**Product**
A self-driving robot that sprays paint on the walls and ceilings of new indoor rooms.

**Who needs it, and why**
- Painting contractors, who lack people for overhead spraying.
- We sell through dealers, who train crews and repair machines with ordinary tools.
- About 100 a year. This is a premium machine: uptime and finish matter more than price, but it must pay back on site.

**Work**
- Ceilings up to 3.0 m, with the spray tip about 300 mm from the surface.
- Walls from 200 mm above the floor.
- Follows a wall while facing it.
- Carries 6 kg at the tip besides its own gun: full hose, jet reaction and allowance for a heavier gun.
- Water-based paint at 200 bar and 2 l/min, with at least 40 litres on board.
- Tank can be filled, drained and scrubbed without tools.

**Getting about**
- Passes a doorway 800 mm wide and 2,000 mm high.
- Rides, without paint, in a 630 kg lift with a car of 1,100 × 1,400 mm.
- Can be craned onto a floor with a full tank.
- Drives at 0.4 m/s between rooms, up 5° ramps and over 15 mm thresholds.

**Power**
- Four hours' work at a mean of 1 kW.
- Recharges within four hours from a single-phase site supply.

**Surroundings and safety**
- Air full of overspray and dust; electrics must stay clean.
- Other trades may walk in. It must stop before they reach moving parts.
- Emergency stops to ISO 13850, reachable without passing the spraying side.

**Our means**
Machining, sheet-metal, welding, painting and assembly shops, with outside suppliers for castings, forgings, mouldings, printed parts, extrusions, rubber, circuit boards and drives.

**Design reasoning**

**A tall job through a low door**

For a 3.0 m ceiling the tip must stand at 2.7 m, yet the machine has to pass a 2.0 m door. A single fixed mast long enough for that would not go through. A jointed arm on a fixed shoulder at 1.5 m would have to reach up to 1.3 m up and down. With 13 kg of wrist, gun and payload, that is 13 × 9.81 × 1.3 = 166 N·m before the arm's own weight.

I choose two vertical strokes of 1,150 mm: a column that rises out of the body, and a carriage that runs on the column. A short arm on the carriage then only aims. Stowed, the column's cap is at 1,750 mm and its ceiling switch at 1,770 mm. Fully raised, with the forearm level and the gun upright, the tip is at 2,929 mm.

**Standing still on four wheels**

The robot must travel along a wall while facing it. Two driven wheels with castors would have to turn away from the wall between passes. Mecanum wheels move sideways, but put the load on small rollers that meet every threshold. I use four driven wheels, each steered ±135°, with 200 × 70 mm tyres.

Four wheels on a rigid frame would rock on a rough slab, so the rear pair sits on a plate that swings ±2° on a 20 mm pin. One wheel on a 15 mm threshold tilts the 460 mm track by 1.9°, just inside that.

With 550 kg of robot and 70 kg of paint, a 5° ramp takes 620 × 9.81 × sin 5° × 0.1 / 4 = 13 N·m a wheel, plus about 2 for rolling. The drives are rated at 20 and peak at 85. Steering gives 0.54 × 24 × 76/18 × 0.83 = 45 N·m against an estimated 20 for turning on the spot. A slip ring in each steering axis carries the wheel's leads, so nothing twists.

**Heavy things low**

The 45 kg battery lies between the base's two bulkheads, and the tank stands on load cells on the deck. Putting the tank in the cabinet and the electrics below would raise 70 kg by about 0.4 m. The pump stands on a shelf in a rear recess above the tank, with a short suction line.

The pack stores 51.2 × 100 = 5.1 kWh, against 4 kWh for four hours.

**Lifting the column and the carriage**

The column is 110 × 90 mm aluminium box with 10 mm walls and machined rail seats. The carriage, arm and payload, 310 N at most half a metre ahead of the rails, bend it with up to 155 N·m. Over the 1.31 m above the upper guide blocks this moves the top by about 0.3 mm.

A module 5 rack lifts the column. The motor gives 2.39 × 50 × 0.85 / 0.05 = 2,030 N, and the moving mass weighs 880 N. A 25 mm toothed belt lifts the carriage with 2.39 × 25 × 0.9 / 0.0458 = 1,170 N against 310 N.

One motor could drive both stages through a coupled belt. Separate drives let the carriage make its passes at 500 mm/s while the heavier column stays down for low walls. Both motors have brakes.

**Three aiming joints**

Yaw, arm pitch and wrist all use size 25 strain-wave reducers, rated at 87 N·m with a 204 N·m peak. Arm pitch is worst with everything level: 6 kg at 0.58 m gives 34 N·m, some 7 kg of wrist and gun at 0.37 m gives 25, and the forearm about 3, so 62 in all. Its motor gives 1.3 × 100 × 0.7 = 91 N·m. Pitch and wrist share one module. Steel lugs and sectors stop each joint 2° past its range.

**Keeping paint out of the electrics**

The cabinet has gasketed doors and filtered air. The lift motor must reach the mast, so it lies in a niche that is open to the mast and closed to the electrics. Two cable chains, one from roof to column and one from column to carriage, carry power, bus and paint hose. Inside the cabinet the hose runs in a burst sleeve that drains into the pump's recess.

**Making a hundred a year**

Press tools and moulds would be spread over too few pieces. Base, bay and mast frames are laser-cut, folded or sawn mild steel S235, welded and painted. The cabinet skins are DC01. Flat parts suit this: bends are simple, and threads go into plate or clinch nuts.

Guide plates, carriage and arm links are aluminium 6061, cut or milled, because most of them move or carry accurate faces. The tank is 304 stainless. Shafts and pinions are C45. Arm covers, gear guards and sensor boxes are sintered PA12, which allows wells and curved shells without a mould. Motors, gearboxes, rails, rack, bearings, pump, gun, battery and sensors are bought.

**Building and repairing it**

The base is welded first. Wheel modules are built on the bench and fitted, then the battery slides in and the deck closes the base. Bay, tank and cabinet follow. The two mast halves close round the finished column, and the mast goes on as a unit, its lift drive entering the niche. Arm, wired mounting plates, chains and doors come last.

A dealer can slide the battery out of the left side after removing both battery doors, its plugs on the right and two screws from below, lower a wheel module away after undoing its slip ring and four screws above its plate (at the front, under the sensor box and ranger), or lift out a whole mounting plate.

**Check against the brief**

- Ceiling: met, tip at 2,929 mm against 2,700.
- Low wall: met. With the forearm 25° down and the gun level, the tip is at 379 − 139 − 86 = 154 mm.
- Facing the wall while following it: met by the ±135° steering.
- Payload: met, 62 N·m against 87.
- Paint: volume met, 54 litres to the brim. The pump is rated at up to 230 bar and 2.5 l/min; both together are to be tested.
- Tank care without tools: met, with a loose lid, a 210 × 190 mm hatch and a lever drain. A pail's lip does not reach the hatch, so filling takes a jug, funnel or transfer hose.
- Doorway: met, 658 mm wide with the wheels set for driving forwards, and 1,770 mm high.
- Lift: met, 550 kg, and about 1,060 mm long with forearm and gun hanging.
- Craning: met, if hung stowed from a spreader bar, so that the pull is upright. Each of two ears takes 3 kN; its 54 × 12 mm neck sees 54 MPa in bending and 4 in tension, 58 together against a yield of about 240 for 6061-T6.
- Speed: met at 0.5 m/s stowed.
- Ramp: met, about 15 N·m against 20.
- Threshold: to be tested. A wheel with a quarter of the weight needs 1,520 N × 0.053 m = 80 N·m of its 85. The motor drums clear the floor by only 7 mm, so thresholds must be taken square on.
- Four hours: met if the 1 kW mean holds, which is to be tested.
- Recharging: met, 100 Ah at 35 A takes 2.9 hours. A separate charger comes with the robot, rated 58.4 V and 35 A, with a 12 V pilot output for the charge contactor. At an assumed efficiency of 90% it draws 58.4 × 35 / 0.9 = 2,270 W, or 10 A at 230 V.
- Overspray sealing: to be tested. The motors of wheels, steering, mast and yaw lie outside the sealed part of the cabinet, and their specifications still have to name a protection class.
- Emergency stops: met, one at the left rear and one on the right door.
- Keeping people clear: missed. Three scanners guard the surroundings, and their fields are still to be tested. The carriage passes the deck's edge with a 14 mm gap, and only the scanners keep hands away. Before release, a pressure-sensitive edge under the carriage must stop both lifts; its depth follows from their stopping distance, still to be worked out, and may cost no more than the 46 mm to spare at the low wall.
- Price and payback: not costed; parts, labour and the hours saved on site have yet to be worked out.
- Finish and uptime: not shown; both need trials in real rooms.

Two open risks and one more miss remain. The first risk is that the rear axle has no lock: with the mast up and the arm sideways, I estimate that a front wheel lifts at 1.15 m/s². The base therefore ramps at 0.8 m/s² and drives at no more than 0.15 m/s with the mast raised. The estimate must first be worked out from weighed parts, with the tank full and empty, and then tested; if it doesn't hold, the axle needs a lock. The miss is the carriage, which hangs on one belt, with no second one to catch it. Before release it needs a safety brake that grips its rails when the belt breaks; the grip has to be worked out and drop-tested, and the brake's weight adds to the 310 N. The belt clamp fills the room between the guide blocks, so the brake must sit above them and shorten the stroke by less than the ceiling allows, 2,929 − 2,700 = 229 mm. The model does not yet have either this brake or the pressure-sensitive edge under the carriage. The second risk is that the column, too, hangs on a single pinion and motor brake; whether it needs a catch of its own must be settled before any machine is sold.

design.py (build123d, millimetres) builds the pieces and their assembly, and ends with product, the parts list, where each made piece names the folder of its shop programs. Its other words: bodies: what moves as one, the first standing still; joins: how the copies of a body hold; joints: a tree, each at 0 in the pose drawn; stops: copies that meet at the end of a range; loops: pins that close a linkage; couples: gears, screws, belts and cables; rolls: how it runs on the floor; cables: drawn only; order: each copy with the way it comes from, and how far; show: about six seconds of the product at work; along: threaded on before the wire is fixed; carries: the load of its use; yearly: how many are made in a year; spec: the ratings, loads, sizes and flows of such a product; drives: what moves each axis; tools: tool points with their payload; tolerances: datums, sizes and fits that matter, by piece. Part 1 of 7:

FILE: design.py
"""Self-driving wall and ceiling spraying robot: four steered wheels, paint bay, cabinet, two-stage mast, three-axis arm."""

import functools
import math
from bisect import bisect
from itertools import accumulate

from build123d import *


# A span is (from, to) along one axis. Spans in y that have two sides are given for +y.

# ---- Pose
STAGE_RISE, STAGE_STROKE = 700, 1150
CARRIAGE_DROP, CARRIAGE_STROKE = 216, 1150
ARM_DROOP = 21

# ---- Wheel module: origin on the floor under the steering axis, the motor drum toward +x
WHEEL_X, WHEEL_Y = 250, 230
WHEEL_D, WHEEL_W, RIM_D = 200, 70, 170
TYRE_BAND, TYRE_GRIP, RIM_LIP = 4, 0.09, 3
AXLE_Z = WHEEL_D / 2
HUB_WEB, HUB_BORE, HUB_PILOT, HUB_PILOT_DEPTH = 15, 150, 30, 4
HUB_PCD, WHEEL_FLANGE_D = 72, 90
STUB_D, STUB_END = 25, -56
FORK_Z, FORK_X, FORK_HALF = (206, 214), (-63, 48), 66
LEG_X, LEG_NECK, LEG_R = (40, 48), 40, 92
BEARING_LEG_X, BEARING_LEG_HALF = (-59, -44), 32
LEG_SHIM_T, LEG_SCREW_HOLE, LEG_SCREW_WELL = 1, 7.5, (12.5, 3.5)  # the bearing leg is shimmed and slid into line with the wheel
DRUM_D, DRUM_X, DRUM_PCD, DRUM_GEAR_D = 186, (48, 84), 160, 96
GUARD_R, GUARD_T, GUARD_X, GUARD_ARC = 104, 2, (-56, 76), (-5, 65)
STEER_MODULE, RING_TEETH, STEER_TEETH, STEER_BACKLASH = 2, 76, 18, 0.16
RING_Z, RING_BORE, RING_PCD, RING_INNER_PCD, RING_SPIGOT, RING_PASSAGE = (214, 228), 100, 124, 66, 30, 24
STEER_OFFSET, STEER_BEARING = STEER_MODULE * (RING_TEETH + STEER_TEETH) / 2, 30
STEER_PINION_Z, STEER_PINION_W, STEER_HUB = 215, 11, (28, 13)
PINION_GUARD_Z, GEAR_GAP = 211, 3  # a guard's underside, and how far a guard stands off the teeth
SLIP_RING_D, SLIP_RING_H, SLIP_ROTOR_D, SLIP_RING_FOOT = 32, 45, 23, 3
PIGTAIL_SLOT, TONGUE_X, TONGUE_W = 16, (-11, -7.5), 6  # the fork passes the motor's leads, and turns the slip ring by a tongue

# ---- Servo faces to IEC 60072: frame size -> pilot, bolt circle, screw, shaft, shaft length, key width
SERVO = {60: (50, 70, 5, 14, 30, 5), 80: (70, 90, 6, 19, 35, 6)}
STEER_MOTOR_L, YAW_MOTOR_L, LIFT_MOTOR_L = 117, 140, 150

# ---- Base
PLATE_Z, PLATE_HALF = (230, 245), 310
DECK_Z, DECK_X, DECK_HALF = (372, 392), (-240, 378), 312
BODY_HALF, CHEEK_T, BODY_FRONT, BODY_BEVEL = 297, 6, -225, 92
FRONT_BULKHEAD_X, REAR_BULKHEAD_X, REAR_WALL_X = (-72, -60), (104, 116), (223, 235)
TRAY_Z, TRAY_HALF, HATCH_Z, HATCH_X, HATCH_T = (104, 110), 280, (143, 370), (-72, 138), 3
FRONT_PLATE_TIP, FRONT_PLATE_INNER = -381, 140
SKIRT_Z, SKIRT_REAR, SKIRT_R, SKIRT_T = 310, 364, 52, 3
ROCKER_X, ROCKER_WAIST, ROCKER_Z, ROCKER_SWING = (119, 368), 284, 280, 2
HEEL_SWING, WHEEL_NOTCH = 2.3, (48, 305)  # past its buffers the rocker lands on steel heels
PIN_D, PIN_X, BUSH_D, LUG_X, LUG_T, KEEPER_T = 20, (105, 247), 25, (119.5, 199.5), 20, 4
BUSH_GRIP, KEEPER_PLAY = 0.05, 0.3
BUFFER_D, BUFFER_H, BUFFER_Y, REST_T = 25, 12, 150, 15
BATTERY_X, BATTERY_HALF, BATTERY_TOP = (-57, 101), 258, 362
BATTERY_STOP_T, BATTERY_STOP_H, BATTERY_PIN_AT, DOWEL_D, DOWEL_L = 10, 45, (-25, 132), 10, 32
SENSOR_BOX, SENSOR_BOX_AT, PRINT_WALL = (130, 150, 60), (-293, WHEEL_Y), 3
RANGER_Y, SCANNER_AT, SCAN_SLOT_Z, SENSOR_BOX_WELL = -27, (-30, 41), (27, 53), 8  # from the middle of the box's foot, y outward
RANGER_H, SCAN_SLOT_BACK = 26, -12  # each scanner looks over its ranger and across the foot of the mast
SCANNER_W, SCANNER_BASE, SCANNER_HEAD = 56, 28, (46, 24)
REAR_SCANNER_AT, SCANNER_SHELF_Z = (300, -150), (348, 354)
EYE_AT, EYE_D, EYE_BORE = (-170, 260), 54, 30  # DIN 580 M12, for lashing down; the robot is hoisted by the ears of its guide plates
COLUMN_NOTCH = (-80, 85)  # flush with the guide plates, so that it has no ledge beside the column
WHEEL_LEAD_Z, CHEEK_PORT, CABLE_BUSH_D, RISER_W, RISER_Y = 276, 36, 28, 24, (256, 270)  # cable ways
DECK_WAY, FRONT_WAY_AT, REAR_WAY_AT, BULKHEAD_NOTCH_Z = 46, (-47, 107), (127, 57), 346  # they lead round the battery's room

# ---- Paint bay and tank
BAY_Z, BAY_T, RIM_T = (392, 815), 3, 8
CABINET_X, CABINET_HALF, CABINET_BEVEL = (-58, 372), 290, 50
BAY_WINDOW_X, BAY_WINDOW_Z, GATE_HALF = (-20, 255), (425, 782), 212
BAY_SLOT, BAY_SLOT_PITCH = (104, 30), 143
POST, POST_WALL = 35, 3
TANK_X, TANK_HALF, TANK_Z, TANK_R, TANK_T, TANK_END_T = (-15, 335), 235, (447, 790), 45, 1.5, 3
FILLER_AT, FILLER, FILLER_R, LID_LAP, RETURN_AT = (220, 35), (210, 190), 30, 8, (240, -116)  # a hatch to fill and scrub the tank through
DRAIN_AT, DRAIN_Z, DRAIN_STEM, DRAIN_LEVER, DRAIN_TAIL = (170, -205), 430, 40, (80, 54), (-60, -30)
STRAINER_D, STRAINER_H, STRAINER_TAIL, SUCTION_END = 40, 30, 20, 797
SUCTION_HOSE_D, SUCTION_HOSE_Z, SUCTION_HOLE = 32, (485, 821), 44  # the strainer hangs on a soft hose: it is lifted to the hatch, or drawn out through the hose's hole
TRUNK_BACK, TRUNK_HALF, TRUNK_NOTCH, REAR_POST_X = -22, 134, (82, 28), BAY_WINDOW_X[1] + POST / 2
EARTH_SCREW_X, EARTH_SCREW_Z, POST_VENT = (REAR_POST_X, REAR_POST_X + 25), 412, 10
LID_SPIGOT_T, LID_GASKET_T, LID_GASKET_PRESS = 6, 2, 1  # the lid bears on its foam with 5 kPa
SCUPPER, SCUPPER_Y = (40, 6), 120  # spills leave the bay at the rear, just over its rim

# ---- Cabinet
CABINET_Z, SKIN_T, PANEL_T, SKIN_R = (815, 1650), 2, 3, 2
RECESS_BACK, RECESS_HALF, RECESS_TOP = 60, 149, 1342
DOOR_X, DOOR_Z, DOOR_DEPTH, DOOR_LIP, DOOR_GAP = (-30, 305), (820, 1645), 16, 15, 2
DOOR_WINDOW = ((98, 212), (990, 1066))
LATCH_X, LATCH_Z, REAR_LATCH, CAM_REACH = 240, (997, 1463), (100, 1505), 63
CAM_HALF, CAM_RAMP, CAM_RAMP_ANGLE = 10, 2, 25  # the ramps draw the door onto its gasket
JAMB_LAP, SIDE_JAMB_END, REAR_JAMB_HALF, GASKET_W, GASKET_PRESS = 11, 335, 170, 7, 0.4
HINGE_Z, REAR_HINGE_Z, HINGE_STAND, DOOR_SWING = (930, 1580), (1390, 1595), 6, 110
POCKET_AT, POCKET, POCKET_DEPTH = (201, 1487), (60, 120), 40
STOP_BUTTON_H, SIDE_STOP_AT = 52, (70, 1270)  # a second stop button stands on the right door, 170 mm from all that the mast moves
PANEL_HOLE = 22.5  # IEC 60947-5-1 panel hole
GEAR_PLATE_X, GEAR_PLATE_Z, GEAR_PLATE_T, PILLAR_H = (-28, 283), (835, 1400), 4, 14
SHELF_Z, SHELF_END, FILTER_AT, EARTH_AT = (1084, 1090), 240, (270, -116, 1045), (200, -60)
PUMP_AT, PUMP_INLET_Z, PUMP_OUTLET_Z, SUCTION_Y, SUCTION_KNEE, SUCTION_D, SUCTION_WALL = (295, 40), 960, 1045, -100, 872, 25, 2
INLET_DEPTH, INLET_SCREW_Z, INLET_SEAL_Z = 20, 6, 14  # up the pump's inlet
LAMP_AT, ELBOW_AT, RADIO_AT, CAMERA_AT = (228, -200), (135, -243), (310, -60), (346, -170)
FAN_AT, VENT_AT, FAN_W, AIR_FILTER_T, AIR_WAY = (110, 884), (110, 1585), 92, 12, 76  # in the right door: air goes in under the drives and out over them
PUMP_LEAD_AT, GAUGE_LEAD_AT, LOAD_LEAD_AT, JUNCTION = (290, 115), (320, -116), (-26, -200), (36, 60, 24)
NICHE_BACK, NICHE_Y, NICHE_H, NICHE_LEAD_Y = 180, (-114, 260), 134, 110  # the lift drive lies in a closed niche
SLEEVE_D, SLEEVE_Z, CONDUIT_SEAL_Z = 18, (1325, 1480, 1560), (1636, 1644)  # the paint hose's sleeve: its foot and its two bends
GROMMET_HOLE, ELBOW_SPIGOT, GLAND_D, BUSH_COLLAR = 24, 36, 12, 1
STANDOFF_D, CLINCH_HOLE = {3: 4.2, 5: 7.1}, 5.4
WASH_HOSE_D, WASH_HOSE_TOP, WASH_HOSE_BENDS = 28, 776, (-10, 75)
CONDUIT_D, CONDUIT_Z, HOSE_D, CLIP_BASE, CLIP_SEAT = 38, 1696, 11, 4, 3.5

# ---- Cables. Hybrid motor cables have cores of 1.5 mm2 for wheels and steering, 2.5 for the mast and 4 for the pump
CORNER_CABLE_D, MAST_CABLE_D, PUMP_CABLE_D, CHARGE_CABLE_D, CORE_D, FEED_D, SIGNAL_D = 11, 12, 14, 12, 8, 6, 4
ENTRY_X, ENTRY_HALF, MOTOR_ROW_X, SIGNAL_ROW_X = (-53, -25), 130, -45, -33
# Lanes up the trunk: a corner's drive has its place in this order; name -> y of wheel and steering, or y and diameter
MOTOR_LANES = {"front left": (-122, -109), "rear left": (-72, -59.5), "rear right": (72, 59.5), "front right": (122, 109)}
SIGNAL_LANES = {"left ranger": (-98, SIGNAL_D), "left scanner": (-90, FEED_D), "rear scanner": (-50.5, FEED_D), "service": (-43, SIGNAL_D), "pendant": (-38, SIGNAL_D),
                "right scanner": (90, FEED_D), "right ranger": (98, SIGNAL_D), "charger": (46, CHARGE_CABLE_D)}
# Through the front ways the cables slant along z = x + SLANT; through the rear ones each kind climbs from an x and z to an x on the deck
SLANT, ON_DECK, SEAL_PRESS, RISER_PRESS = 430, DECK_Z[1] + 6.5, 1.8, 0.5  # the seals are squeezed by so much on each side
REAR_CLIMBS = {"wheel": (126, WHEEL_LEAD_Z, 138), "steering": (169, 302, 124), "signal": (148, 341, 124)}
# Lanes through the conduit: name -> y from its middle, how far out in its bends, and y in the mast chain
CONDUIT_LANES = {"carriage": (-8.3, -2.5, -10), "arm": (0.3, 8, 0), "paint": (8.5, -3, 9.5), "mast head": (-7.5, 6.5, 0)}
UPPER_LAYER = 6.5  # in the mast chain the lead from the mast head lies over the arm's cable

# ---- Fixed mast
GUIDE_Y, GUIDE_X, GUIDE_Z, GUIDE_NECK = (85, 97), (-232, -70), (402, 1625), -165
MAST_POST_X, MAST_POST_TOP, MAST_SHELF_Z, SHELF_WALL = (-233, -97), 1360, (566, 960, 1275), 5
MAST_FOOT_X, MAST_FOOT_OUT = (-237, -60), 163
TIE_Z, TIE_H = (1390, 1595), 44
HOIST_AT, HOIST_HOLE, HOIST_EAR, HOIST_NECK = (10, 1682), 20, 52, (-140, -100)  # an ear for a 1 t shackle on each guide plate, 1 m straight above the centre of gravity
STAGE_STOP, STAGE_BUFFER_AT, BLOCK_MARGIN = (35, 38, 40), (-180, 58), 15  # the stage's upper stop keeps its foot so far from the guide blocks
LIFT_MODULE, LIFT_TEETH, LIFT_BACKLASH, LIFT_Z, LIFT_SHAFT, LIFT_KEY = 5, 20, 0.3, 1480, 25, 8
LIFT_PINION_W, LIFT_HUB, LIFT_PILOT, LIFT_PCD, LIFT_ELBOW, LIFT_INPUT = 50, (50, 20), 68, 82, 108, 70

# ---- Moving column: sizes as stowed
COLUMN_X, COLUMN_HALF, COLUMN_Z, COLUMN_WALL, CAP_T = (-226, -116), 45, (156, 1742), 10, 8
RACK_W, RACK_H, RACK_BOTTOM, RACK_SEAT = 60, 25, 297, 7
SIDE_RAIL_X, FRONT_RAIL_Y = -134, 32
# HIWIN HG guides: size -> rail width and height, block width, length and height, hole grid, block screw, rail screw, rail counterbore
GUIDE = {25: (23, 22, 48, 84, 40, 35, 6, 6, 9), 15: (15, 15, 34, 61, 28, 26, 4, 4, 5.3)}
BLOCK_THREAD, BLOCK_SCREW_WELL = {25: 8, 15: 5}, 7.5  # HGH25CA blocks are tapped M6 x 8 and HGH15CA M4 x 5; the screws enter 6 and 4.5
RAIL_HOLE = {25: (7, 11), 15: (4.5, 7.5)}  # bore and counterbore of the HGR25R and HGR15R rails
RAIL_THREAD_ZONE = 0.25  # position zone of the carriage rails' M4 threads, which are cut in the set-up of their seat
RAIL_SCREW_PITCH, RAIL_LAND = 60, 1  # the column's faces are milled; lands are left to line the rails up
PULLEY_X, PULLEY_Z, IDLER_Z, PULLEY_TEETH, PULLEY_D, PULLEY_SHAFT = -188, 1686, 225, 36, 90.3, 20
BELT_W, BELT_T, BELT_PITCH, BELT_SLOT, PULLEY_SET_Z = 25, 2.5, 8, 38, 24
PULLEY_KEY, PULLEY_HOLE, TAKE_UP, TENSION_Y = 6, 28, 6, 26  # the idler can be drawn so far up or down
HEAD_PLATE_W, HEAD_PLATE_H, HEAD_PLATE_T, CROSSING_AT = 80, 112, 12, (-192, 1614)
SENSOR_HOLE, PLUNGER_PROUD = 14, 20  # the plunger on the cap trips after 3 mm and gives 17 more; from 250 mm/s the stage stops in 9
HEAD_GEAR_D, HEAD_GEAR_L, HEAD_PILOT, HEAD_PILOT_DEPTH, HEAD_PCD = 80, 100, 60, 3.5, 70

# ---- Cable chains: links in the fixed run, the bend and the moving run
CHAIN_T, CHAIN_W, CHAIN_PITCH, CHAIN_END = 28, 56, 50, 31
MAST_CHAIN_LINKS, MAST_CHAIN_FOOT, MAST_CHAIN_UNBENT = (6, 5, 19), -74, 12
ARM_CHAIN_LINKS, ARM_CHAIN_HEAD, ARM_CHAIN_Y = (3, 4, 11), -255, 194
HANGER_X, HANGER_Y, CHAIN_PLATE_T, CHAIN_BRACKET_T = (-228, -203), (140, 165), 5, 6
STAY_Z, STAY_H, STAY_END = 1400, 44, -164

# ---- Carriage: z from its top edge
CARRIAGE_T, CARRIAGE_H, CARRIAGE_Y, CARRIAGE_GUIDED = 15, 282, (-211, 140), 270
TOP_BLOCK_DROP, CAP_BUFFER_X, BUFFER_NOTCH_HALF, CATCH_T, CATCH_H = 20, -256, 55, 20, 70  # both ends of the stroke are buffers against the plate's edges
CLAMP_Z, CLAMP_H, CLAMP_HALF, CLAMP_T, CLAMP_GROOVE = -148, 104, 23.5, 6, (5, 3.5)
BELT_PLATE_HALF, BELT_PLATE_T, BELT_CHANNEL = 46, 4, 26
YAW_X, YAW_HALF, YAW_Z, YAW_FLOOR, YAW_WALL, YAW_BACK = -455, 65, (-90, -12), 18, 16, 8
YAW_CENTRES, YAW_PULLEY_D, YAW_BELT_T, YAW_BELT_Z = 137.5, 30.7, 1.7, -61  # 375-5M belt on two pulleys of 20 teeth
YAW_SLIDE, YAW_SLOT, NUT_BAR = (-6, 2), 6, (66, 11, 8)  # the servo slides to slacken and tighten the belt
JUNCTION_BOX, JUNCTION_BOX_AT = (88, 100, 62), (-167, -204)
CORNER_RELIEF, CORNER_RELIEF_Y = 24, 100  # at the bottom of both strokes the plate stays 29 mm over the sensor boxes (ISO 13854)

# ---- Strain-wave unit, size 25, and the joint module behind it: z from the output face
WAVE_FLANGE_D, WAVE_FLANGE_Z, WAVE_PCD, WAVE_SPIGOT = 107, (27, 37), 96, 67
WAVE_OUT_D, WAVE_OUT_PCD, WAVE_PILOT, WAVE_RATIO = 63, 42, 20, 100
JOINT_D, JOINT_Z, JOINT_FLAT, JOINT_END = 112, (37, 100), 50, 163
STATOR_D, STATOR_Z, ROTOR_D, ROTOR_SEAT = 70, (62, 88), 41, 20
JOINT_BEARING, JOINT_BEARING_Z, WAVE_WASHER_H = (15, 32, 9), (50, 92), 1.5
END_PLATE_D, END_PLATE_T, END_PLATE_PCD, COVER_PCD = 106, 6, 88, 97
BRAKE_D, BRAKE_H, BRAKE_PCD, SHAFT_END_D, SHAFT_Z = 48, 13, 41, 12, (33, 120)
SHAFT_FLAT, SHAFT_FLATS_Z = 5, ((32, 45), (105, 121))
DRIVER_D, DRIVER_PCD, DRIVER_Z, BOARD_T = 84, 74, 131, 1.6
# The magnet stands clear of the steel shaft, 0.8 under the encoder chip: 48 mT there (35 to 70 allowed), and 18 mT at the turn counter over it (12.5 needed)
MAGNET_D, MAGNET_H, MAGNET_LIFT, MAGNET_SEAT, HOLDER_D, HOLDER_PIN, GLUE_GAP = 10, 5, 4, 3, 14, (6, 5), 0.1
MOTOR_PLUG_PEG = (0, -35.3)
LEAD_HOLE, COVER_WALL, COVER_FLOOR = (-29, 0), 2.4, 6
SEAL_BORE, SEAL_CORD, SEAL_GROOVE, GLAND_HOLE, GLAND_LANE, LEAD_D = 103, 2.5, 1.4, 22, 4.5, 7

# ---- Arm
SHOULDER_REACH, SHOULDER_DROP, FOREARM_L = 120, 86, 330
BRACKET_HALF, BRACKET_T, BRACKET_BACK = 30, 20, 58
SPINE_T, SPINE_R = 12, 42
STOP_R, LUG_BASE, LUG_NOSE, LUG_W, LUG_SCREW_Y = 50, (38, 9), (16, 21), 12, 12  # width and height of base and nose; 204 N m bends the nose with 76 MPa
LUG_DOWEL, LUG_DOWEL_IN, SECTOR_BORE_R, SECTOR_T = (8, 20), 9, 43.5, 12
SECTOR_ARC = {"Yaw stop": (-88, 88), "Pitch stop": (-88, 88), "Wrist stop": (-49, 107)}
SECTOR_R = {"Yaw stop": 53.5, "Pitch stop": 56, "Wrist stop": 56}
# Covers, as rows of (x, y0, y1, z0, z1, fullness)
SHOULDER_ROWS = [(-64, -56, 56, -164, 43, 4), (-30, -62, 62, -184, 58, 4), (5, -62, 62, -192, 62, 4), (78, -60, 60, -188, 60, 4)]
FOREARM_ROWS = [(-300, -56, 84, -59, 51, 3.5), (-245, -62, 84, -73, 48, 3.5), (-175, -62, 84, -74, 46, 3.5), (-118, -54, 84, -54, 46, 3.5), (-70, -58, 84, -55, 45, 3.5), (-30, -58, 84, -54, 45, 3.5)]
SHOULDER_COVER_FRONT, SHOULDER_COVER_TOP, FOREARM_COVER_X, FOREARM_SEAM = -61, 20, (-297, -34), 25
FOREARM_PORTS, SHOULDER_PORT, SHOULDER_PORT_Y, SHOULDER_INLET_Z = ((-98, -53), (-236, -60)), (-22, -86), -60, -188  # seats of the cable's grommets
GUN_BRACKET, GUN_BRACKET_T, GUN_BRACKET_HALF = [(26, 53), (-115, 53), (-115, 165), (-34, 165)], 6, 30
GUN_X, GUN_H, NOZZLE_X, NOZZLE_Z = (-135, -25), 46, -86, 250

# ---- Ball bearings: bore, inner ring's shoulder, outside diameter, width
BEARINGS = {"6002": (15, 20.4, 32, 9), "6005": (25, 32, 47, 12), "6804": (20, 23.8, 32, 7)}
SEAT_GRIP, SEAT_PLAY, JOURNAL_GRIP, SHAFT_PLAY = 0.02, 0.02, 0.01, 0.03  # on the diameter: of tight and sliding outer rings, inner rings, and a keyed shaft in its hub
HUB_SCREW_DEPTH = 16  # of the set screw in a gearbox's input hub, under the servo's flange

# ---- Screws: metric size -> pitch, clearance hole, socket head diameter
# All metric screws, set screws too, go in with medium-strength thread locker
PITCH = {3: 0.5, 4: 0.7, 5: 0.8, 6: 1, 8: 1.25, 12: 1.75}
CLEARANCE = {3: 3.4, 4: 4.5, 5: 5.5, 6: 6.6, 8: 9, 12: 13.5}
HEAD_D = {3: 5.5, 4: 7, 5: 8.5, 6: 10, 8: 13, 12: 18}
BUTTON_D = {3: 5.7, 4: 7.6, 5: 9.5, 6: 10.5}
WELL = {4: 4.5, 6: 6.5}  # depth of a counterbore that sinks a socket head

# ---- Sizes that follow from those above
SIDES = (-1, 1)
CUT = Mode.SUBTRACT
RACK_LINE = COLUMN_X[1] + RACK_H - LIFT_MODULE
LIFT_X = RACK_LINE + LIFT_MODULE * LIFT_TEETH / 2
SIDE_LAND_X, FRONT_LAND_Y = SIDE_RAIL_X + GUIDE[25][0] / 2, FRONT_RAIL_Y + GUIDE[15][0] / 2
BLOCK_Z = (COLUMN_Z[0] + STAGE_STROKE + BLOCK_MARGIN + GUIDE[25][3] / 2, GUIDE_Z[1] - 45)
STAGE_STOP_Z = COLUMN_Z[0] + STAGE_STROKE + BUFFER_H
CARRIAGE_X = (COLUMN_X[0] - GUIDE[15][4] - CARRIAGE_T, COLUMN_X[0] - GUIDE[15][4])
CARRIAGE_TOP = COLUMN_Z[1] + STAGE_RISE - CARRIAGE_DROP
FRONT_RAIL_BOTTOM = COLUMN_Z[1] - CARRIAGE_STROKE - CARRIAGE_H
CATCH_TOP, CATCH_Y = FRONT_RAIL_BOTTOM - BUFFER_H, (BELT_SLOT + CATCH_T) / 2
BELT_X = (PULLEY_X - PULLEY_D / 2 - BELT_T, PULLEY_X - PULLEY_D / 2)
YAW_MOTOR_X = YAW_X + YAW_CENTRES
JOINT_MID = sum(JOINT_Z) / 2
IDLER_SLOT = PULLEY_SHAFT + 0.1
REST_TOP = COLUMN_Z[0] - CAP_T - BUFFER_H
SKIN_Z = (CABINET_Z[0] + PANEL_T, CABINET_Z[1] - PANEL_T)
PILLAR_EDGE = RECESS_HALF + PANEL_T
GEAR_PLATE_Y = (RECESS_HALF + PILLAR_H, RECESS_HALF + PILLAR_H + GEAR_PLATE_T)
REAR_DOOR_Y = (DOOR_GAP - PILLAR_EDGE, PILLAR_EDGE - DOOR_GAP)
REAR_DOOR_Z = (RECESS_TOP + PANEL_T + DOOR_GAP, DOOR_Z[1])
SIDE_HINGE_X, REAR_HINGE_Y = DOOR_X[0] - DOOR_GAP / 2, REAR_DOOR_Y[0] - DOOR_GAP / 2
BELT_SLOTS_Z = ((COLUMN_Z[0] - 20, IDLER_Z + 60), (PULLEY_Z - 60, COLUMN_Z[1] + 20))
SUCTION_PATH = [(*PUMP_AT, PUMP_INLET_Z + INLET_DEPTH), (*PUMP_AT, SUCTION_KNEE), (PUMP_AT[0], SUCTION_Y, SUCTION_KNEE), (PUMP_AT[0], SUCTION_Y, SUCTION_END)]
MAST_CHAIN_SPAN, ARM_CHAIN_SPAN = (CHAIN_PITCH / math.sin(math.pi / 2 / links[1]) for links in (MAST_CHAIN_LINKS, ARM_CHAIN_LINKS))
MAST_CHAIN_X, MAST_CHAIN_Y, ARM_CHAIN_X = (MAST_CHAIN_FOOT - MAST_CHAIN_SPAN, MAST_CHAIN_FOOT), ELBOW_AT[1], (ARM_CHAIN_HEAD, ARM_CHAIN_HEAD + ARM_CHAIN_SPAN)
MAST_CHAIN_HUNG = SKIN_Z[1] + (MAST_CHAIN_LINKS[2] - MAST_CHAIN_LINKS[0]) * CHAIN_PITCH - STAGE_RISE
ARM_CHAIN_HUNG = CARRIAGE_TOP - (ARM_CHAIN_LINKS[2] - ARM_CHAIN_LINKS[0]) * CHAIN_PITCH - STAGE_RISE
CLIP_X, CLIP_Y = MAST_POST_X[0] + POST / 2, -GUIDE_Y[1] - POST - WASH_HOSE_D / 2 - CLIP_BASE
WASH_HOSE = [(CLIP_X, CLIP_Y, WASH_HOSE_TOP), (CLIP_X, CLIP_Y, DRAIN_Z), (WASH_HOSE_BENDS[0], CLIP_Y, DRAIN_Z), (WASH_HOSE_BENDS[1], DRAIN_AT[1], DRAIN_Z),
             (DRAIN_AT[0] + DRAIN_TAIL[1], DRAIN_AT[1], DRAIN_Z)]
ELBOW_LANES = {name: (ELBOW_AT[0] + out, ELBOW_AT[1] + across) for name, (across, out, _) in CONDUIT_LANES.items()}
SLEEVE_PATH = [(*FILTER_AT[:2], SLEEVE_Z[0]), (*FILTER_AT[:2], SLEEVE_Z[1]), (*ELBOW_LANES["paint"], SLEEVE_Z[2]), (*ELBOW_LANES["paint"], CONDUIT_SEAL_Z[1] - 2)]
NICHE_X, NICHE_Z = (CABINET_X[0] + SKIN_T, NICHE_BACK), (LIFT_Z - NICHE_H / 2 + PANEL_T, LIFT_Z + NICHE_H / 2 - PANEL_T)
FRONT_POST = (CABINET_X[0] + BAY_T + POST / 2, CABINET_HALF - BAY_T - POST / 2)
CAM_DEPTH = DOOR_DEPTH + PANEL_T + 0.2
CONDUIT_PATH = [(ELBOW_AT[0] - 45, ELBOW_AT[1], CONDUIT_Z), (MAST_CHAIN_X[1], ELBOW_AT[1], CONDUIT_Z), (MAST_CHAIN_X[1], ELBOW_AT[1], CABINET_Z[1] + BUSH_COLLAR + 0.5)]
LID_Z, SUCTION_AT = TANK_Z[1] + LID_GASKET_T, (PUMP_AT[0], SUCTION_Y)
TANK_WALL_Z = (TANK_Z[0] + TANK_END_T, TANK_Z[1] - TANK_END_T)


# ======== Sketches: each is drawn in the two coordinates across its axis, x before y before z

WAYS = {"+x": (1, 0, 0), "-x": (-1, 0, 0), "+y": (0, 1, 0), "-y": (0, -1, 0), "+z": (0, 0, 1), "-z": (0, 0, -1)}


def both(half):
    return (-half, half)


def mid(span):
    return (span[0] + span[1]) / 2


def around(centre, size):
    return (centre - size / 2, centre + size / 2)


def polar(r, angle, at=(0, 0)):
    return (at[0] + r * math.cos(math.radians(angle)), at[1] + r * math.sin(math.radians(angle)))


def bolt_circle(d, count, start=0, at=(0, 0)):
    return [polar(d / 2, start + 360 * k / count, at) for k in range(count)]


def grid(first, second):
    return [(a, b) for a in first for b in second]


def moved(points, by):
    return [(a + by[0], b + by[1]) for a, b in points]


def row(span, pitch):
    """As many places as fit in the span at that pitch, centred in it."""
    count = int((span[1] - span[0]) // pitch)
    return [mid(span) + (k - count / 2) * pitch for k in range(count + 1)]


def mirrored(half, flip=1):
    """A whole outline from one half of it; flip is the coordinate that changes sign."""
    return half + [tuple(-v if k == flip else v for k, v in enumerate(p)) for p in reversed(half)]


def face_of(edges):
    face = Face(Wire(edges))
    return face if face.normal_at().Z > 0 else -face


def outline(points):
    """A polygon; a third number rounds that corner."""
    corners, ends, edges = [Vector(*p[:2]) for p in points], [], []
    for k, corner in enumerate(corners):
        r = points[k][2] if len(points[k]) > 2 else 0
        back, on = (corners[k - 1] - corner).normalized(), (corners[(k + 1) % len(corners)] - corner).normalized()
        half = math.radians(back.get_angle(on)) / 2
        leg = r / math.tan(half) if r else 0
        ends.append((corner + back * leg, r and corner + (back + on).normalized() * (r / math.sin(half) - r), corner + on * leg))
    for k, (start, crown, end) in enumerate(ends):
        if (start - ends[k - 1][2]).length > 1e-6:
            edges.append(Edge.make_line(ends[k - 1][2], start))
        if crown:
            edges.append(Edge.make_three_point_arc(start, crown, end))
    return face_of(edges)


def rect(first, second, r=0):
    (a0, a1), (b0, b1) = sorted(first), sorted(second)
    return outline([(a0, b0, r), (a1, b0, r), (a1, b1, r), (a0, b1, r)])


def oblong(d, at, slide):
    """A circle drawn out along the first coordinate, over the span slide."""
    return rect((at[0] + slide[0] - d / 2, at[0] + slide[1] + d / 2), around(at[1], d), d / 2)


def circle(d, at=(0, 0)):
    return face_of([Edge.make_circle(d / 2, Plane((*at, 0)))])


def hexagon(across_flats):
    return outline(bolt_circle(across_flats / math.cos(math.pi / 6), 6))


def sector(r0, r1, arc, at=(0, 0)):
    rims = [[polar(r, a, at) for a in (arc[0], mid(arc), arc[1])] for r in (r0, r1)]
    return face_of([*(Edge.make_three_point_arc(*rim) for rim in rims), *(Edge.make_line(rims[0][k], rims[1][k]) for k in (0, 2))])


def folded(points, t, r):
    """The section of a sheet, t thick, whose middle follows the points; its bends have the inside radius r."""
    path = [Vector(*p) for p in points]
    ways = [(b - a).normalized() for a, b in zip(path, path[1:])]
    flanks = []
    for side in SIDES:
        flank = []
        for point, before, after in zip(path, [ways[0], *ways], [*ways, ways[-1]]):
            bisector, bend = (before + after).normalized(), before.cross(after).Z
            corner = point + Vector(-bisector.Y, bisector.X) * (side * t / 2 / bisector.dot(after))
            flank.append((corner.X, corner.Y, 0 if abs(bend) < 1e-9 else r if bend * side > 0 else r + t))
        flanks.append(flank)
    return outline(flanks[0] + flanks[1][::-1])


def involute_teeth(module, count, backlash=0):
    """A spur gear with a pressure angle of 20 degrees and a tooth on +x."""
    pitch_r, pressure = module * count / 2, math.radians(20)
    base_r, root_r, tip_r = pitch_r * math.cos(pressure), pitch_r - 1.25 * module, pitch_r + module

    def half_tooth(r):
        roll = math.acos(min(base_r / r, 1))
        return math.degrees((math.pi * module - 2 * backlash) / (4 * pitch_r) + math.tan(pressure) - pressure - math.tan(roll) + roll)

    start_r = max(base_r, root_r)
    radii = [start_r + (tip_r - start_r) * f for f in ((0, 0.12, 0.35, 0.67, 1) if count < 40 else (0, 0.5, 1))]
    foot = [(0.36, 0.04), (0.12, 0.15), (0, 0.37)] if start_r > root_r else []  # the fillet that the hob leaves, in modules up and across
    edges, step, half_foot = [], 360 / count, half_tooth(root_r) + math.degrees(foot[-1][1] * module / root_r if foot else 0)
    for k in range(count):
        for side in SIDES:
            flank = [polar(r, k * step + side * half_tooth(r)) for r in radii]
            edges += [Edge.make_three_point_arc(*flank[i:i + 3]) for i in range(0, len(flank) - 1, 2)]
            if foot:
                arc = [polar(root_r + rise * module, k * step + side * (half_tooth(root_r) + math.degrees(out * module / root_r))) for rise, out in foot]
                edges += [Edge.make_line(flank[0], arc[0]), Edge.make_three_point_arc(*arc)]
        edges.append(Edge.make_line(*(polar(tip_r, k * step + side * half_tooth(tip_r)) for side in SIDES)))
        edges.append(Edge.make_line(polar(root_r, k * step + half_foot), polar(root_r, (k + 1) * step - half_foot)))
    return face_of(edges)


# ======== Features, called inside BuildPart

HANGING = (Align.CENTER, Align.CENTER, Align.MAX)


def pad(axis, span, *sketches, mode=Mode.ADD):
    """Extrudes sketches over a span along an axis."""
    start, end = sorted(span)
    plane = {"x": Plane.YZ.offset(start), "y": Plane.XZ.offset(-start), "z": Plane.XY.offset(start)}[axis]
    extrude([plane * sketch for sketch in sketches], amount=end - start, dir=WAYS["+" + axis], mode=mode)


def pocket(axis, span, *sketches):
    pad(axis, span, *sketches, mode=CUT)


def lathe(points, place=Location(), mode=Mode.ADD):
    """Revolves a section of (radius, z) about the z axis of a place."""
    revolve(place * (Plane.XZ * outline(points)), Axis.Z.located(place), mode=mode)


def spots(way, level, points):
    """Places on a face that looks along way; each one's z points out of the face."""
    k = "xyz".index(way[1])
    return [Location(Plane((*p[:k], level, *p[k:]), WAYS["+y" if k == 0 else "+x"], WAYS[way])) for p in points]


def sunk(places, depth):
    return [place * Pos(0, 0, -depth) for place in places]


def facing(side, axis):
    return ("+" if side > 0 else "-") + axis


def drill(places, d, depth):
    with Locations(*places):
        Cylinder(d / 2, depth, align=HANGING, mode=CUT)


def clearance(places, m, depth):
    drill(places, CLEARANCE[m], depth)


def tap(places, m, depth):
    drill(places, m, depth)


def tap_blind(places, m, depth):
    drill(places, m, depth)
    drill(places, m - PITCH[m], depth + 2 * PITCH[m])


def counterbore(places, m, depth, head_depth):
    clearance(places, m, depth)
    drill(places, HEAD_D[m] + 1, head_depth)


def countersink(places, m, depth):
    clearance(places, m, depth)
    with Locations(*places):
        Cone(CLEARANCE[m] / 2, 1.12 * m, 1.12 * m - CLEARANCE[m] / 2, align=HANGING, mode=CUT)


def boss(places, d, height):
    with Locations(*places):
        Cylinder(d / 2, height, align=HANGING)


def bearing_seat(name, sliding=False):
    """Diameter and depth of the bore that grips a bearing's outer ring, or lets it slide."""
    _, _, d, width = BEARINGS[name]
    return d + (SEAT_PLAY if sliding else -SEAT_GRIP), width


def key_section(shaft_d, width, play=0):
    """A DIN 6885 key or its keyway, on +x."""
    return rect((0, shaft_d / 2 + {5: 2, 6: 2.5, 8: 3}[width] + 0.3 * bool(play)), both(width / 2 + play / 2))


# ======== Lofted covers


def section(x, y0, y1, z0, z1, fullness):
    """The outline across x; a fullness of 2 is an ellipse, 6 nearly a rectangle."""
    y, z, edges = (y0 + y1) / 2, (z0 + z1) / 2, []
    for high in (z1 - z, z0 - z):
        turns = [k * math.pi / 400 for k in range(401)]
        rise = [abs(math.sin(t)) ** (2 / fullness) if 0 < k < 400 else 0 for k, t in enumerate(turns)]
        fine = [Vector(x, y + (y1 - y) * math.copysign(abs(math.cos(t)) ** (2 / fullness), math.cos(t)), z + high * r) for t, r in zip(turns, rise)]
        run = [0, *accumulate((b - a).length for a, b in zip(fine, fine[1:]))]
        marks = [(bisect(run, s := run[-1] * k / 12) - 1, s) for k in range(1, 12)]
        points = [fine[0], *(fine[i] + (fine[i + 1] - fine[i]) * ((s - run[i]) / (run[i + 1] - run[i])) for i, s in marks), fine[-1]]
        ways = [Vector(0, 0, way * high).normalized() * (run[-1] / 12) for way in (1, -1)]
        edges.append(Edge.make_spline(points, ways, parameters=list(range(13)), scale=False))
    return Wire(edges)


def evened(rows, count=20):
    """Rows at even steps, on curves that pass through the given ones and never overshoot them."""
    steps = [math.hypot(b[0] - a[0], max(abs(v - u) for u, v in zip(a[1:5], b[1:5]))) for a, b in zip(rows, rows[1:])]
    rates = [[(v - u) / h for u, v in zip(a, b)] for a, b, h in zip(rows, rows[1:], steps)]
    slopes = [rates[0], *([2 * p * q / (p + q) if p * q > 0 else 0 for p, q in zip(a, b)] for a, b in zip(rates, rates[1:])), rates[-1]]
    out = []
    for i in range(count):
        s, k = i * sum(steps) / (count - 1), 0
        while k < len(steps) - 1 and s > steps[k]:
            s, k = s - steps[k], k + 1
        t, h = s / steps[k], steps[k]
        out.append([(1 + 2 * t) * (1 - t) ** 2 * a + t * (1 - t) ** 2 * h * p + t * t * (3 - 2 * t) * b + t * t * (t - 1) * h * q
                    for a, b, p, q in zip(rows[k], rows[k + 1], slopes[k], slopes[k + 1])])
    return out


@functools.cache
def lofted(rows, wall=0, edge=0):
    """A smooth body along x through the rows, or with a wall the room inside it. An edge radius closes the last end; the room runs out past an open one."""
    rows = [(r[0], r[1] + wall, r[2] - wall, r[3] + wall, r[4] - wall, r[5]) for r in rows]
    rows[0] = (rows[0][0] - wall, *rows[0][1:])
    x, y0, y1, z0, z1, fullness = rows.pop()
    if edge:
        r = edge - wall
        for angle in range(0, 81, 10):
            along, inward = polar(r, angle)[::-1]
            rows.append((x - edge + along, y0 + r - inward, y1 - r + inward, z0 + r - inward, z1 - r + inward, fullness))
    else:
        rows.append((x + wall, y0, y1, z0, z1, fullness))
    return Solid.make_loft([section(*r) for r in evened(rows)])


def cover_half(rows, seam, end, trim, screws, m, floor, ports=(), edge=0):
    """Half of a cover, from y = seam to end, trimmed to an outline. Its screws sit in wells whose floors end at y = floor; each port is a flat seat for a grommet."""
    side = 1 if end > seam else -1
    mouths, depth = spots(facing(side, "y"), end, screws), abs(end - floor)
    with BuildPart() as part:
        pad("y", (seam, end), trim)
        add(lofted(tuple(rows), 0, edge), mode=Mode.INTERSECT)
        with BuildPart(mode=CUT):
            add(lofted(tuple(rows), PRINT_WALL, edge))
            pocket("y", (end - side * PRINT_WALL, end + side * 50), rect(both(400), both(400)))
            drill(mouths, HEAD_D[m] + 1 + 2 * PRINT_WALL, depth + (floor == seam))
            for port in sunk(ports, -10):
                drill([port], GROMMET_HOLE + 16, 10 + PANEL_T)
        counterbore(mouths, m, depth, depth - PRINT_WALL)
        for port in sunk(ports, -10):
            drill([port], GROMMET_HOLE + 8, 10)
            drill([port], GROMMET_HOLE, 15)
    return part.part


# ======== Hole patterns that two pieces share

DRUM_SCREWS = bolt_circle(DRUM_PCD, 6)
DRUM_HOLES = moved(DRUM_SCREWS, (0, AXLE_Z))
HUB_HOLES = bolt_circle(HUB_PCD, 5)
RING_HOLES = [polar(RING_PCD / 2, a) for a in (60, 120, 240, 300)]
RING_INNER_HOLES = bolt_circle(RING_INNER_PCD, 4)
SLIP_RING_SCREWS = [polar(25, a) for a in both(45)]
PINION_GUARD_SCREWS = grid([44], both(7))
BEARING_LEG_HOLES = grid([mid(BEARING_LEG_X)], both(18))
WHEELS = {"front left": (-1, -1), "front right": (-1, 1), "rear left": (1, -1), "rear right": (1, 1)}
BULKHEAD_BOLTS_Y, WALL_BOLTS_Y = (-235, 0, 235), both(200)
DECK_BOLTS = grid([mid(FRONT_BULKHEAD_X), mid(REAR_BULKHEAD_X)], BULKHEAD_BOLTS_Y) + grid([mid(REAR_WALL_X)], WALL_BOLTS_Y)
HATCH_SCREWS_Z = (175, 335)
HATCH_SCREWS = grid([mid(FRONT_BULKHEAD_X), mid(REAR_BULKHEAD_X)], HATCH_SCREWS_Z)
BATTERY_SCREWS = grid([mid(BATTERY_X)], both(200))
KEEPER_SCREWS = grid(both(18), [ROCKER_Z + 22])
ROCKER_BUFFERS = grid([mid(REAR_WALL_X)], both(BUFFER_Y))
REST_BUFFERS = grid([COLUMN_X[0] + 25, COLUMN_X[1] - 25], [0])
SOCKETS = grid((-90, 0, 90), [mid((SKIRT_Z, DECK_Z[0]))])
SENSOR_BOX_SCREWS, SCANNER_SCREWS = grid((0, 56), [-66]) + [(9, 14)], [(-22, -22), (22, 22)]
RANGER_SCREWS = grid([-46], both(20))
DECK_WAYS, EYES = mirrored([FRONT_WAY_AT, REAR_WAY_AT]), mirrored([EYE_AT])
RIM_BOLTS, CABINET_BOLTS = grid((20, 220), both(266)), grid((60, 180), both(260))
LOAD_CELLS = grid((TANK_X[0] + 6, TANK_X[1] - 6), both(TANK_HALF - 6))
HANDLE_SCREWS = bolt_circle(80, 2, 90, FILLER_AT)
CEILING_HOLES = [FILTER_AT[:2], PUMP_LEAD_AT, GAUGE_LEAD_AT]
MAST_BOLTS = grid((MAST_FOOT_X[0] + 18, mid(MAST_FOOT_X), MAST_FOOT_X[1] - 18), [MAST_FOOT_OUT - 17])
SHELF_X = (MAST_POST_X[0] + POST, MAST_POST_X[1])
SHELF_SCREWS = grid(around(mid(SHELF_X), 56), [22])
GUIDE_SCREWS = [(x, z + up) for z in MAST_SHELF_Z for x, up in SHELF_SCREWS]
BLOCK_SCREWS = [p for z in BLOCK_Z for p in grid(around(SIDE_RAIL_X, GUIDE[25][5]), around(z, GUIDE[25][5]))]
LIFT_SCREWS = bolt_circle(LIFT_PCD, 4, 45)
LIFT_GUARD_POSTS = {-1: (-52, 55), 1: (-32, 55)}
TIE_SCREWS, BRACE_SCREWS = grid(both(mid(GUIDE_Y)), both(11)), grid(both(45), [0])
CLIP_Z = (590, 750)
SIDE_RAIL_SCREWS = row((COLUMN_Z[0] + 30, COLUMN_Z[1] - 30), RAIL_SCREW_PITCH)
FRONT_RAIL_SCREWS = row((FRONT_RAIL_BOTTOM + 30, COLUMN_Z[1] - 30), RAIL_SCREW_PITCH)
RACK_PITCH = math.pi * LIFT_MODULE
RACK_GAPS = [z for k in range(-99, 99) if RACK_BOTTOM + 8 < (z := LIFT_Z - STAGE_RISE + k * RACK_PITCH) < COLUMN_Z[1] - 8]
RACK_SCREWS = RACK_GAPS[3::14]
COLUMN_END_SCREWS = grid((COLUMN_X[0] + 6, COLUMN_X[1] - 6), both(COLUMN_HALF - 6))
STAGE_BUFFERS, CAP_BUFFERS = mirrored([STAGE_BUFFER_AT]), grid([CAP_BUFFER_X], both(FRONT_RAIL_Y))
STAGE_STOP_SCREWS, CATCH_SCREWS_Z = grid([STAGE_BUFFER_AT[0]], around(STAGE_STOP_Z + STAGE_STOP[2] / 2, 18)), (CATCH_TOP - 56, CATCH_TOP - 34)
HEAD_PLATE_SCREWS = grid(around(PULLEY_X, 40), around(PULLEY_Z, 94))
CHAIN_BRACKET_X, CHAIN_BRACKET_SCREWS = (round(MAST_CHAIN_X[0] - CHAIN_T / 2), -172), grid((-210, -185), [MAST_CHAIN_HUNG - 34])
CHAIN_END_SCREWS = grid(around(0, CHAIN_W - 8), [0])
HANGER_SCREWS = bolt_circle(16, 2, 45, (mid(HANGER_X), mid(HANGER_Y)))
STAY_SCREWS, STAY_HANGER_SCREWS = (grid([at], around(STAY_Z, 22)) for at in (STAY_END - 11, mid(HANGER_Y)))
TENSION_SCREWS = grid([PULLEY_X], both(TENSION_Y))
CAP_FEELER_AT, FEELER_SCREWS = (COLUMN_X[1] - 20, 88), grid([0], both(9))
CEILING_SENSOR_AT, CEILING_SENSOR_H, CEILING_SENSOR_SCREWS = (CAP_FEELER_AT[0], 125), 28, grid(both(14), [0])
CEILING_SWITCH, HEAD_JUNCTION_AT = Pos(-179, 120) * Rot(0, 0, 90), (-186, 1510)
HEAD_FEELER_SCREWS = grid([0], around(HEAD_GEAR_L - 14.5, 18))
CARRIAGE_BLOCKS = grid(both(FRONT_RAIL_Y), (-GUIDE[15][3] / 2 - TOP_BLOCK_DROP, GUIDE[15][3] / 2 - CARRIAGE_GUIDED))
CARRIAGE_BLOCK_SCREWS = [p for y, z in CARRIAGE_BLOCKS for p in grid(around(y, GUIDE[15][5]), around(z, GUIDE[15][5]))]
CLAMP_SCREWS = grid(both(18.5), around(CLAMP_Z, 4 * BELT_PITCH) + around(CLAMP_Z, 10 * BELT_PITCH))
CLAMP_GROOVES = row(around(CLAMP_Z, CLAMP_H - 2 * BELT_PITCH), BELT_PITCH)
BELT_PLATE_SCREWS = grid(both(BELT_PLATE_HALF - 7), around(CLAMP_Z, 76))
YAW_CLIP_AT, SPINE_CLIP_AT = (-345, mid(YAW_Z)), (-FOREARM_L / 2, 0)
YAW_SCREWS = grid(both(YAW_HALF - 8), (YAW_Z[1] - 12, mid(YAW_Z), YAW_Z[0] + 12))
YAW_LID_SCREWS = grid((YAW_X, CARRIAGE_X[0] - 30), both(YAW_HALF - 8))
EAR_SCREWS = grid([mid(CARRIAGE_X)], (CARRIAGE_Y[1] - 40, CARRIAGE_Y[1] - 12))
JUNCTION_BOX_SCREWS = [(-34, -40), (34, 40)]
JUNCTION_BOX_HOLES = [(JUNCTION_BOX_AT[0] + a, JUNCTION_BOX_AT[1] - b) for a, b in JUNCTION_BOX_SCREWS]
WAVE_SCREWS, WAVE_OUT_SCREWS = bolt_circle(WAVE_PCD, 10, 18), bolt_circle(WAVE_OUT_PCD, 8, 22.5)  # CSG-25-2UH: 10 x M5 in the case, 8 x M8 in the output

SECTOR_SCREWS = {piece: [(x, y) for x, y in WAVE_SCREWS if start + 15 < math.degrees(math.atan2(y, x)) < end - 15] for piece, (start, end) in SECTOR_ARC.items()}
END_PLATE_SCREWS, COVER_SCREWS = bolt_circle(END_PLATE_PCD, 3, 60), bolt_circle(COVER_PCD, 3)
BRAKE_SCREWS, DRIVER_PILLARS = bolt_circle(BRAKE_PCD, 3), bolt_circle(DRIVER_PCD, 3, 90)
FLAT_SCREWS = grid(both(15), both(12))
SHOULDER_COVER_SCREWS = grid((-36, 24), [-BRACKET_T / 2])
SHOULDER_GROMMETS = spots("-z", SHOULDER_INLET_Z, [(0, 0)]) + spots("-y", SHOULDER_PORT_Y, [SHOULDER_PORT])
FOREARM_GROMMETS = [spots("-y", y, [(x, 0)])[0] for x, y in FOREARM_PORTS]
SPINE_SCREWS, SPINE_LUGS = grid((-85, -245), both(24)), grid((-STOP_R, STOP_R - FOREARM_L), [0])
LUG_SCREWS = grid([0], both(LUG_SCREW_Y))
GUN_SCREWS = [(-62, -14), (-46, 14)]
GUN_FEELER_Z = (84, 121)  # the lower wire stands 84 over the wrist, to clear the forearm when the wrist folds
ELBOW_SCREWS, RADIO_SCREWS, CAMERA_SCREWS = grid([18], both(23)), grid([0], both(82)), grid([0], both(14))
ROOF_SCREWS = moved(ELBOW_SCREWS, ELBOW_AT) + moved(RADIO_SCREWS, RADIO_AT) + moved(CAMERA_SCREWS, CAMERA_AT)
PILLARS = grid((90, 260), (850, 1255))
DRIVES_AT = grid(row((10, 260), 50), [1120])
FAN_HOLES = grid(both(41), both(41))
FAN_SCREWS, VENT_SCREWS = (moved(FAN_HOLES, at) for at in (FAN_AT, VENT_AT))
PUMP_SCREWS = grid((95, 220), around(PUMP_AT[1], 100))
FILTER_SCREWS = grid(around(FILTER_AT[0], 30), [FILTER_AT[2]])
IO_BOARD, IO_BOARD_AT = (120, 90), (200, 1335)
IO_PLUGS_X = {"supply": -40, "load cells": 0, "fan": 40, "bus": -40, "lamp": 15, "filter": 42}
IO_BOARD_HOLES = grid(both(IO_BOARD[0] / 2 - 5), both(IO_BOARD[1] / 2 - 5))
DIN_RAIL_AT, DIN_RAIL_L, DIN_RAIL_SCREWS = (110, 1160), 276, grid(both(130), [0])
# Units on the top-hat rail: width, height, depth, and the place along it
RAIL_UNITS = {"Safety relay": ((45, 96, 88), -85), "Network switch": ((40, 110, 84), -25), "Terminal strip": ((96, 60, 48), 60)}
# Cased units on the mounting plates: width, height, depth, and where they stand
UNITS = {"Servo drive": ((46, 170, 95), 1, DRIVES_AT), "Converter": ((150, 50, 70), 1, [(60, 1355)]),
         "Computer": ((150, 100, 60), -1, [(52, 1330)]), "Gauge unit": ((104, 66, 92), -1, [(mid(DOOR_WINDOW[0]), mid(DOOR_WINDOW[1]))]),
         "Contactor": ((66, 80, 80), 1, [(158, 940), (232, 940)]), "Fuse holder": ((40, 90, 45), 1, [(70, 940)]), "Branch fuse": ((20, 60, 45), 1, [(106, 940), (230, 1310)]),
         "Charge contactor": ((40, 60, 60), 1, [(-4, 940)]), "Charge fuse": ((20, 60, 45), 1, [(33, 940)]), "Brake chopper": ((70, 100, 60), 1, [(178, 1330)]),
         "Junction block": (JUNCTION, 1, [(264, 1330)]), "Tilt sensor": ((40, 40, 28), -1, [(40, 920)])}


def servo_screws(size, at=(0, 0)):
    return bolt_circle(SERVO[size][1], 4, 45, at)


def steering_axis(fore, side):
    return (fore * WHEEL_X, side * WHEEL_Y)


def pinion_bearing(fore, side):
    """The direction from a steering axis to its pinion."""
    return 90 + fore * (90 + side * STEER_BEARING)


def pinion_axis(fore, side):
    return polar(STEER_OFFSET, pinion_bearing(fore, side), steering_axis(fore, side))


def pinion_frame(fore, side):
    """On the floor under a steering pinion, with x pointing away from its slewing gear."""
    return Pos(*pinion_axis(fore, side)) * Rot(0, 0, pinion_bearing(fore, side))


def chain_screws(x, y):
    return [(x, y + across) for across, _ in CHAIN_END_SCREWS]


def chain_window(x, y, wider=0):
    return rect(around(x, CHAIN_T - 8 + 2 * wider), around(y, CHAIN_W - 20 + 2 * wider), 3 + wider)


def riser(inset=0):
    """The way for the battery's cores, up the bay's front right post."""
    return rect(around(FRONT_POST[0], RISER_W - 2 * inset), (RISER_Y[0] + inset, RISER_Y[1] - inset), 4 - inset)


def front_crossing(x, y):
    """A cable's corners through a front way, into the row at x."""
    return [(-95, y, SLANT - 95), (x, y, SLANT + x), (x, y, SLANT)]


def rear_crossing(kind, y):
    """A cable's corners through a rear way, and along the deck."""
    x, z, top_x = REAR_CLIMBS[kind]
    return [(x, y, z), (top_x, y, ON_DECK), (0, y, ON_DECK)]


def in_sensor_box(side, points):
    """Places in the sensor box on that side, seen from above."""
    return [(SENSOR_BOX_AT[0] + x, side * (SENSOR_BOX_AT[1] + y)) for x, y in points]


def module_frame(fore, side):
    """On the floor under a steering axis, with x pointing away from the robot's middle."""
    return Pos(*steering_axis(fore, side)) * Rot(0, 0, 90 - 90 * fore)


def hatch(wider=0):
    return rect(*(around(at, size + 2 * wider) for at, size in zip(FILLER_AT, FILLER)), FILLER_R + wider)


def unit_screws(size, at=(0, 0)):
    return grid([at[0]], around(at[1], size[1] + 14))


def hinge_screws(axis, levels, leaf):
    """leaf: -1 for the frame's, 1 for the door's."""
    return grid([axis + {-1: -11, 1: 17}[leaf]], [z for level in levels for z in around(level, 36)])


# ======== Wheel module


def make_fork_top():
    with BuildPart() as part:
        pad("z", FORK_Z, rect(FORK_X, both(FORK_HALF), 8))
        pocket("z", FORK_Z, rect((TONGUE_X[1], FORK_X[1] + 10), around(0, PIGTAIL_SLOT), 3), rect((TONGUE_X[0] - 2, 0), around(0, TONGUE_W + 0.4), 1))
        tap(spots("+z", FORK_Z[1], RING_HOLES), 6, FORK_Z[1] - FORK_Z[0])
        drill(spots("+z", FORK_Z[1], BEARING_LEG_HOLES), LEG_SCREW_HOLE, FORK_Z[1] - FORK_Z[0])
        drill(spots("+z", FORK_Z[1], BEARING_LEG_HOLES), *LEG_SCREW_WELL)
    return part.part


def make_fork_leg():
    axle = (0, AXLE_Z)
    with BuildPart() as part:
        pad("x", LEG_X, circle(2 * LEG_R, axle), sector(LEG_R / 2, GUARD_R, (GUARD_ARC[0], 180 - GUARD_ARC[0]), axle), rect(both(LEG_NECK), (AXLE_Z, FORK_Z[0])))
        pocket("x", LEG_X, circle(DRUM_GEAR_D + 0.4, axle))
        tap(spots("+x", LEG_X[1], DRUM_HOLES), 6, LEG_X[1] - LEG_X[0])
    return part.part


def make_mudguard():
    """Origin on the axle, in the middle of its width."""
    with BuildPart() as part:
        pad("x", around(0, GUARD_X[1] - GUARD_X[0]), sector(GUARD_R, GUARD_R + GUARD_T, GUARD_ARC))
    return part.part


def make_bearing_leg():
    half, bottom, top = BEARING_LEG_HALF, AXLE_Z - BEARING_LEG_HALF, FORK_Z[0] - LEG_SHIM_T
    with BuildPart() as part:
        pad("x", BEARING_LEG_X, outline([(-half, bottom, half), (half, bottom, half), (half, top), (-half, top)]))
        seat = spots("+x", BEARING_LEG_X[1], [(0, AXLE_Z)])
        drill(seat, *bearing_seat("6005", sliding=True))
        drill(seat, 41, BEARING_LEG_X[1] - BEARING_LEG_X[0])
        tap_blind(spots("+z", top, BEARING_LEG_HOLES), 6, 14)
    return part.part


def make_leg_shim():
    """Its thickness is picked to fill the gap that is left with the leg hanging on its bearing."""
    with BuildPart() as part:
        pad("z", (FORK_Z[0] - LEG_SHIM_T, FORK_Z[0]), rect(BEARING_LEG_X, both(BEARING_LEG_HALF), 1))
        drill(spots("+z", FORK_Z[0], BEARING_LEG_HOLES), LEG_SCREW_HOLE, LEG_SHIM_T)
    return part.part


def make_wheel_hub():
    """Along z, which is the module's x."""
    rim, side, stub, floor = RIM_D / 2, WHEEL_W / 2, (STUB_D + JOURNAL_GRIP) / 2, HUB_WEB - WHEEL_W / 2
    with BuildPart() as part:
        lathe([(0, STUB_END), (stub - 1, STUB_END), (stub, STUB_END + 1), (stub, BEARING_LEG_X[1]), (stub + 3, BEARING_LEG_X[1]), (stub + 3, -side),
               (rim - 1, -side), (rim, 1 - side), (rim, side), (rim + 2, side), (rim + 2, side + RIM_LIP), (HUB_BORE / 2 + 1, side + RIM_LIP), (HUB_BORE / 2, side + RIM_LIP - 1),
               (HUB_BORE / 2, floor, 2), (HUB_PILOT / 2, floor), (HUB_PILOT / 2, floor - HUB_PILOT_DEPTH), (0, floor - HUB_PILOT_DEPTH)])
        clearance(spots("-z", -side, HUB_HOLES), 6, HUB_WEB)
    return part.part


def pinion(module, teeth, backlash, width, hub, bore, key, set_screw):
    with BuildPart() as part:
        pad("z", (0, width), involute_teeth(module, teeth, backlash))
        pad("z", (width, width + hub[1]), circle(hub[0]))
        pocket("z", (0, width + hub[1]), circle(bore), key_section(bore, key, SHAFT_PLAY))
        tap(spots("+y", hub[0] / 2, [(0, width + hub[1] / 2)]), set_screw, hub[0] / 2)
    return part.part


def make_steering_pinion():
    return pinion(STEER_MODULE, STEER_TEETH, STEER_BACKLASH, STEER_PINION_W, STEER_HUB, SERVO[60][3], SERVO[60][5], 5)


def make_pinion_guard():
    """Origin under the pinion's axis; the slewing gear lies toward -x, and the fork sweeps under that end."""
    z, ring_at = (PINION_GUARD_Z, PLATE_Z[0]), (-STEER_OFFSET, 0)
    tips = lambda teeth: STEER_MODULE * (teeth + 2) + 2 * GEAR_GAP
    with BuildPart() as part:
        pad("z", z, outline(mirrored([(-30, 34), (14, 26, 15), (PINION_GUARD_SCREWS[0][0] + 7, 14, 7)])))
        pocket("z", z, circle(tips(RING_TEETH), ring_at))
        pocket("z", (z[0], STEER_PINION_Z), circle(2 * math.hypot(FORK_X[0], FORK_HALF), ring_at))
        pocket("z", (STEER_PINION_Z - 1.5, z[1]), circle(tips(STEER_TEETH)))
        clearance(spots("-z", z[0], PINION_GUARD_SCREWS), 4, z[1] - z[0])
    return part.part
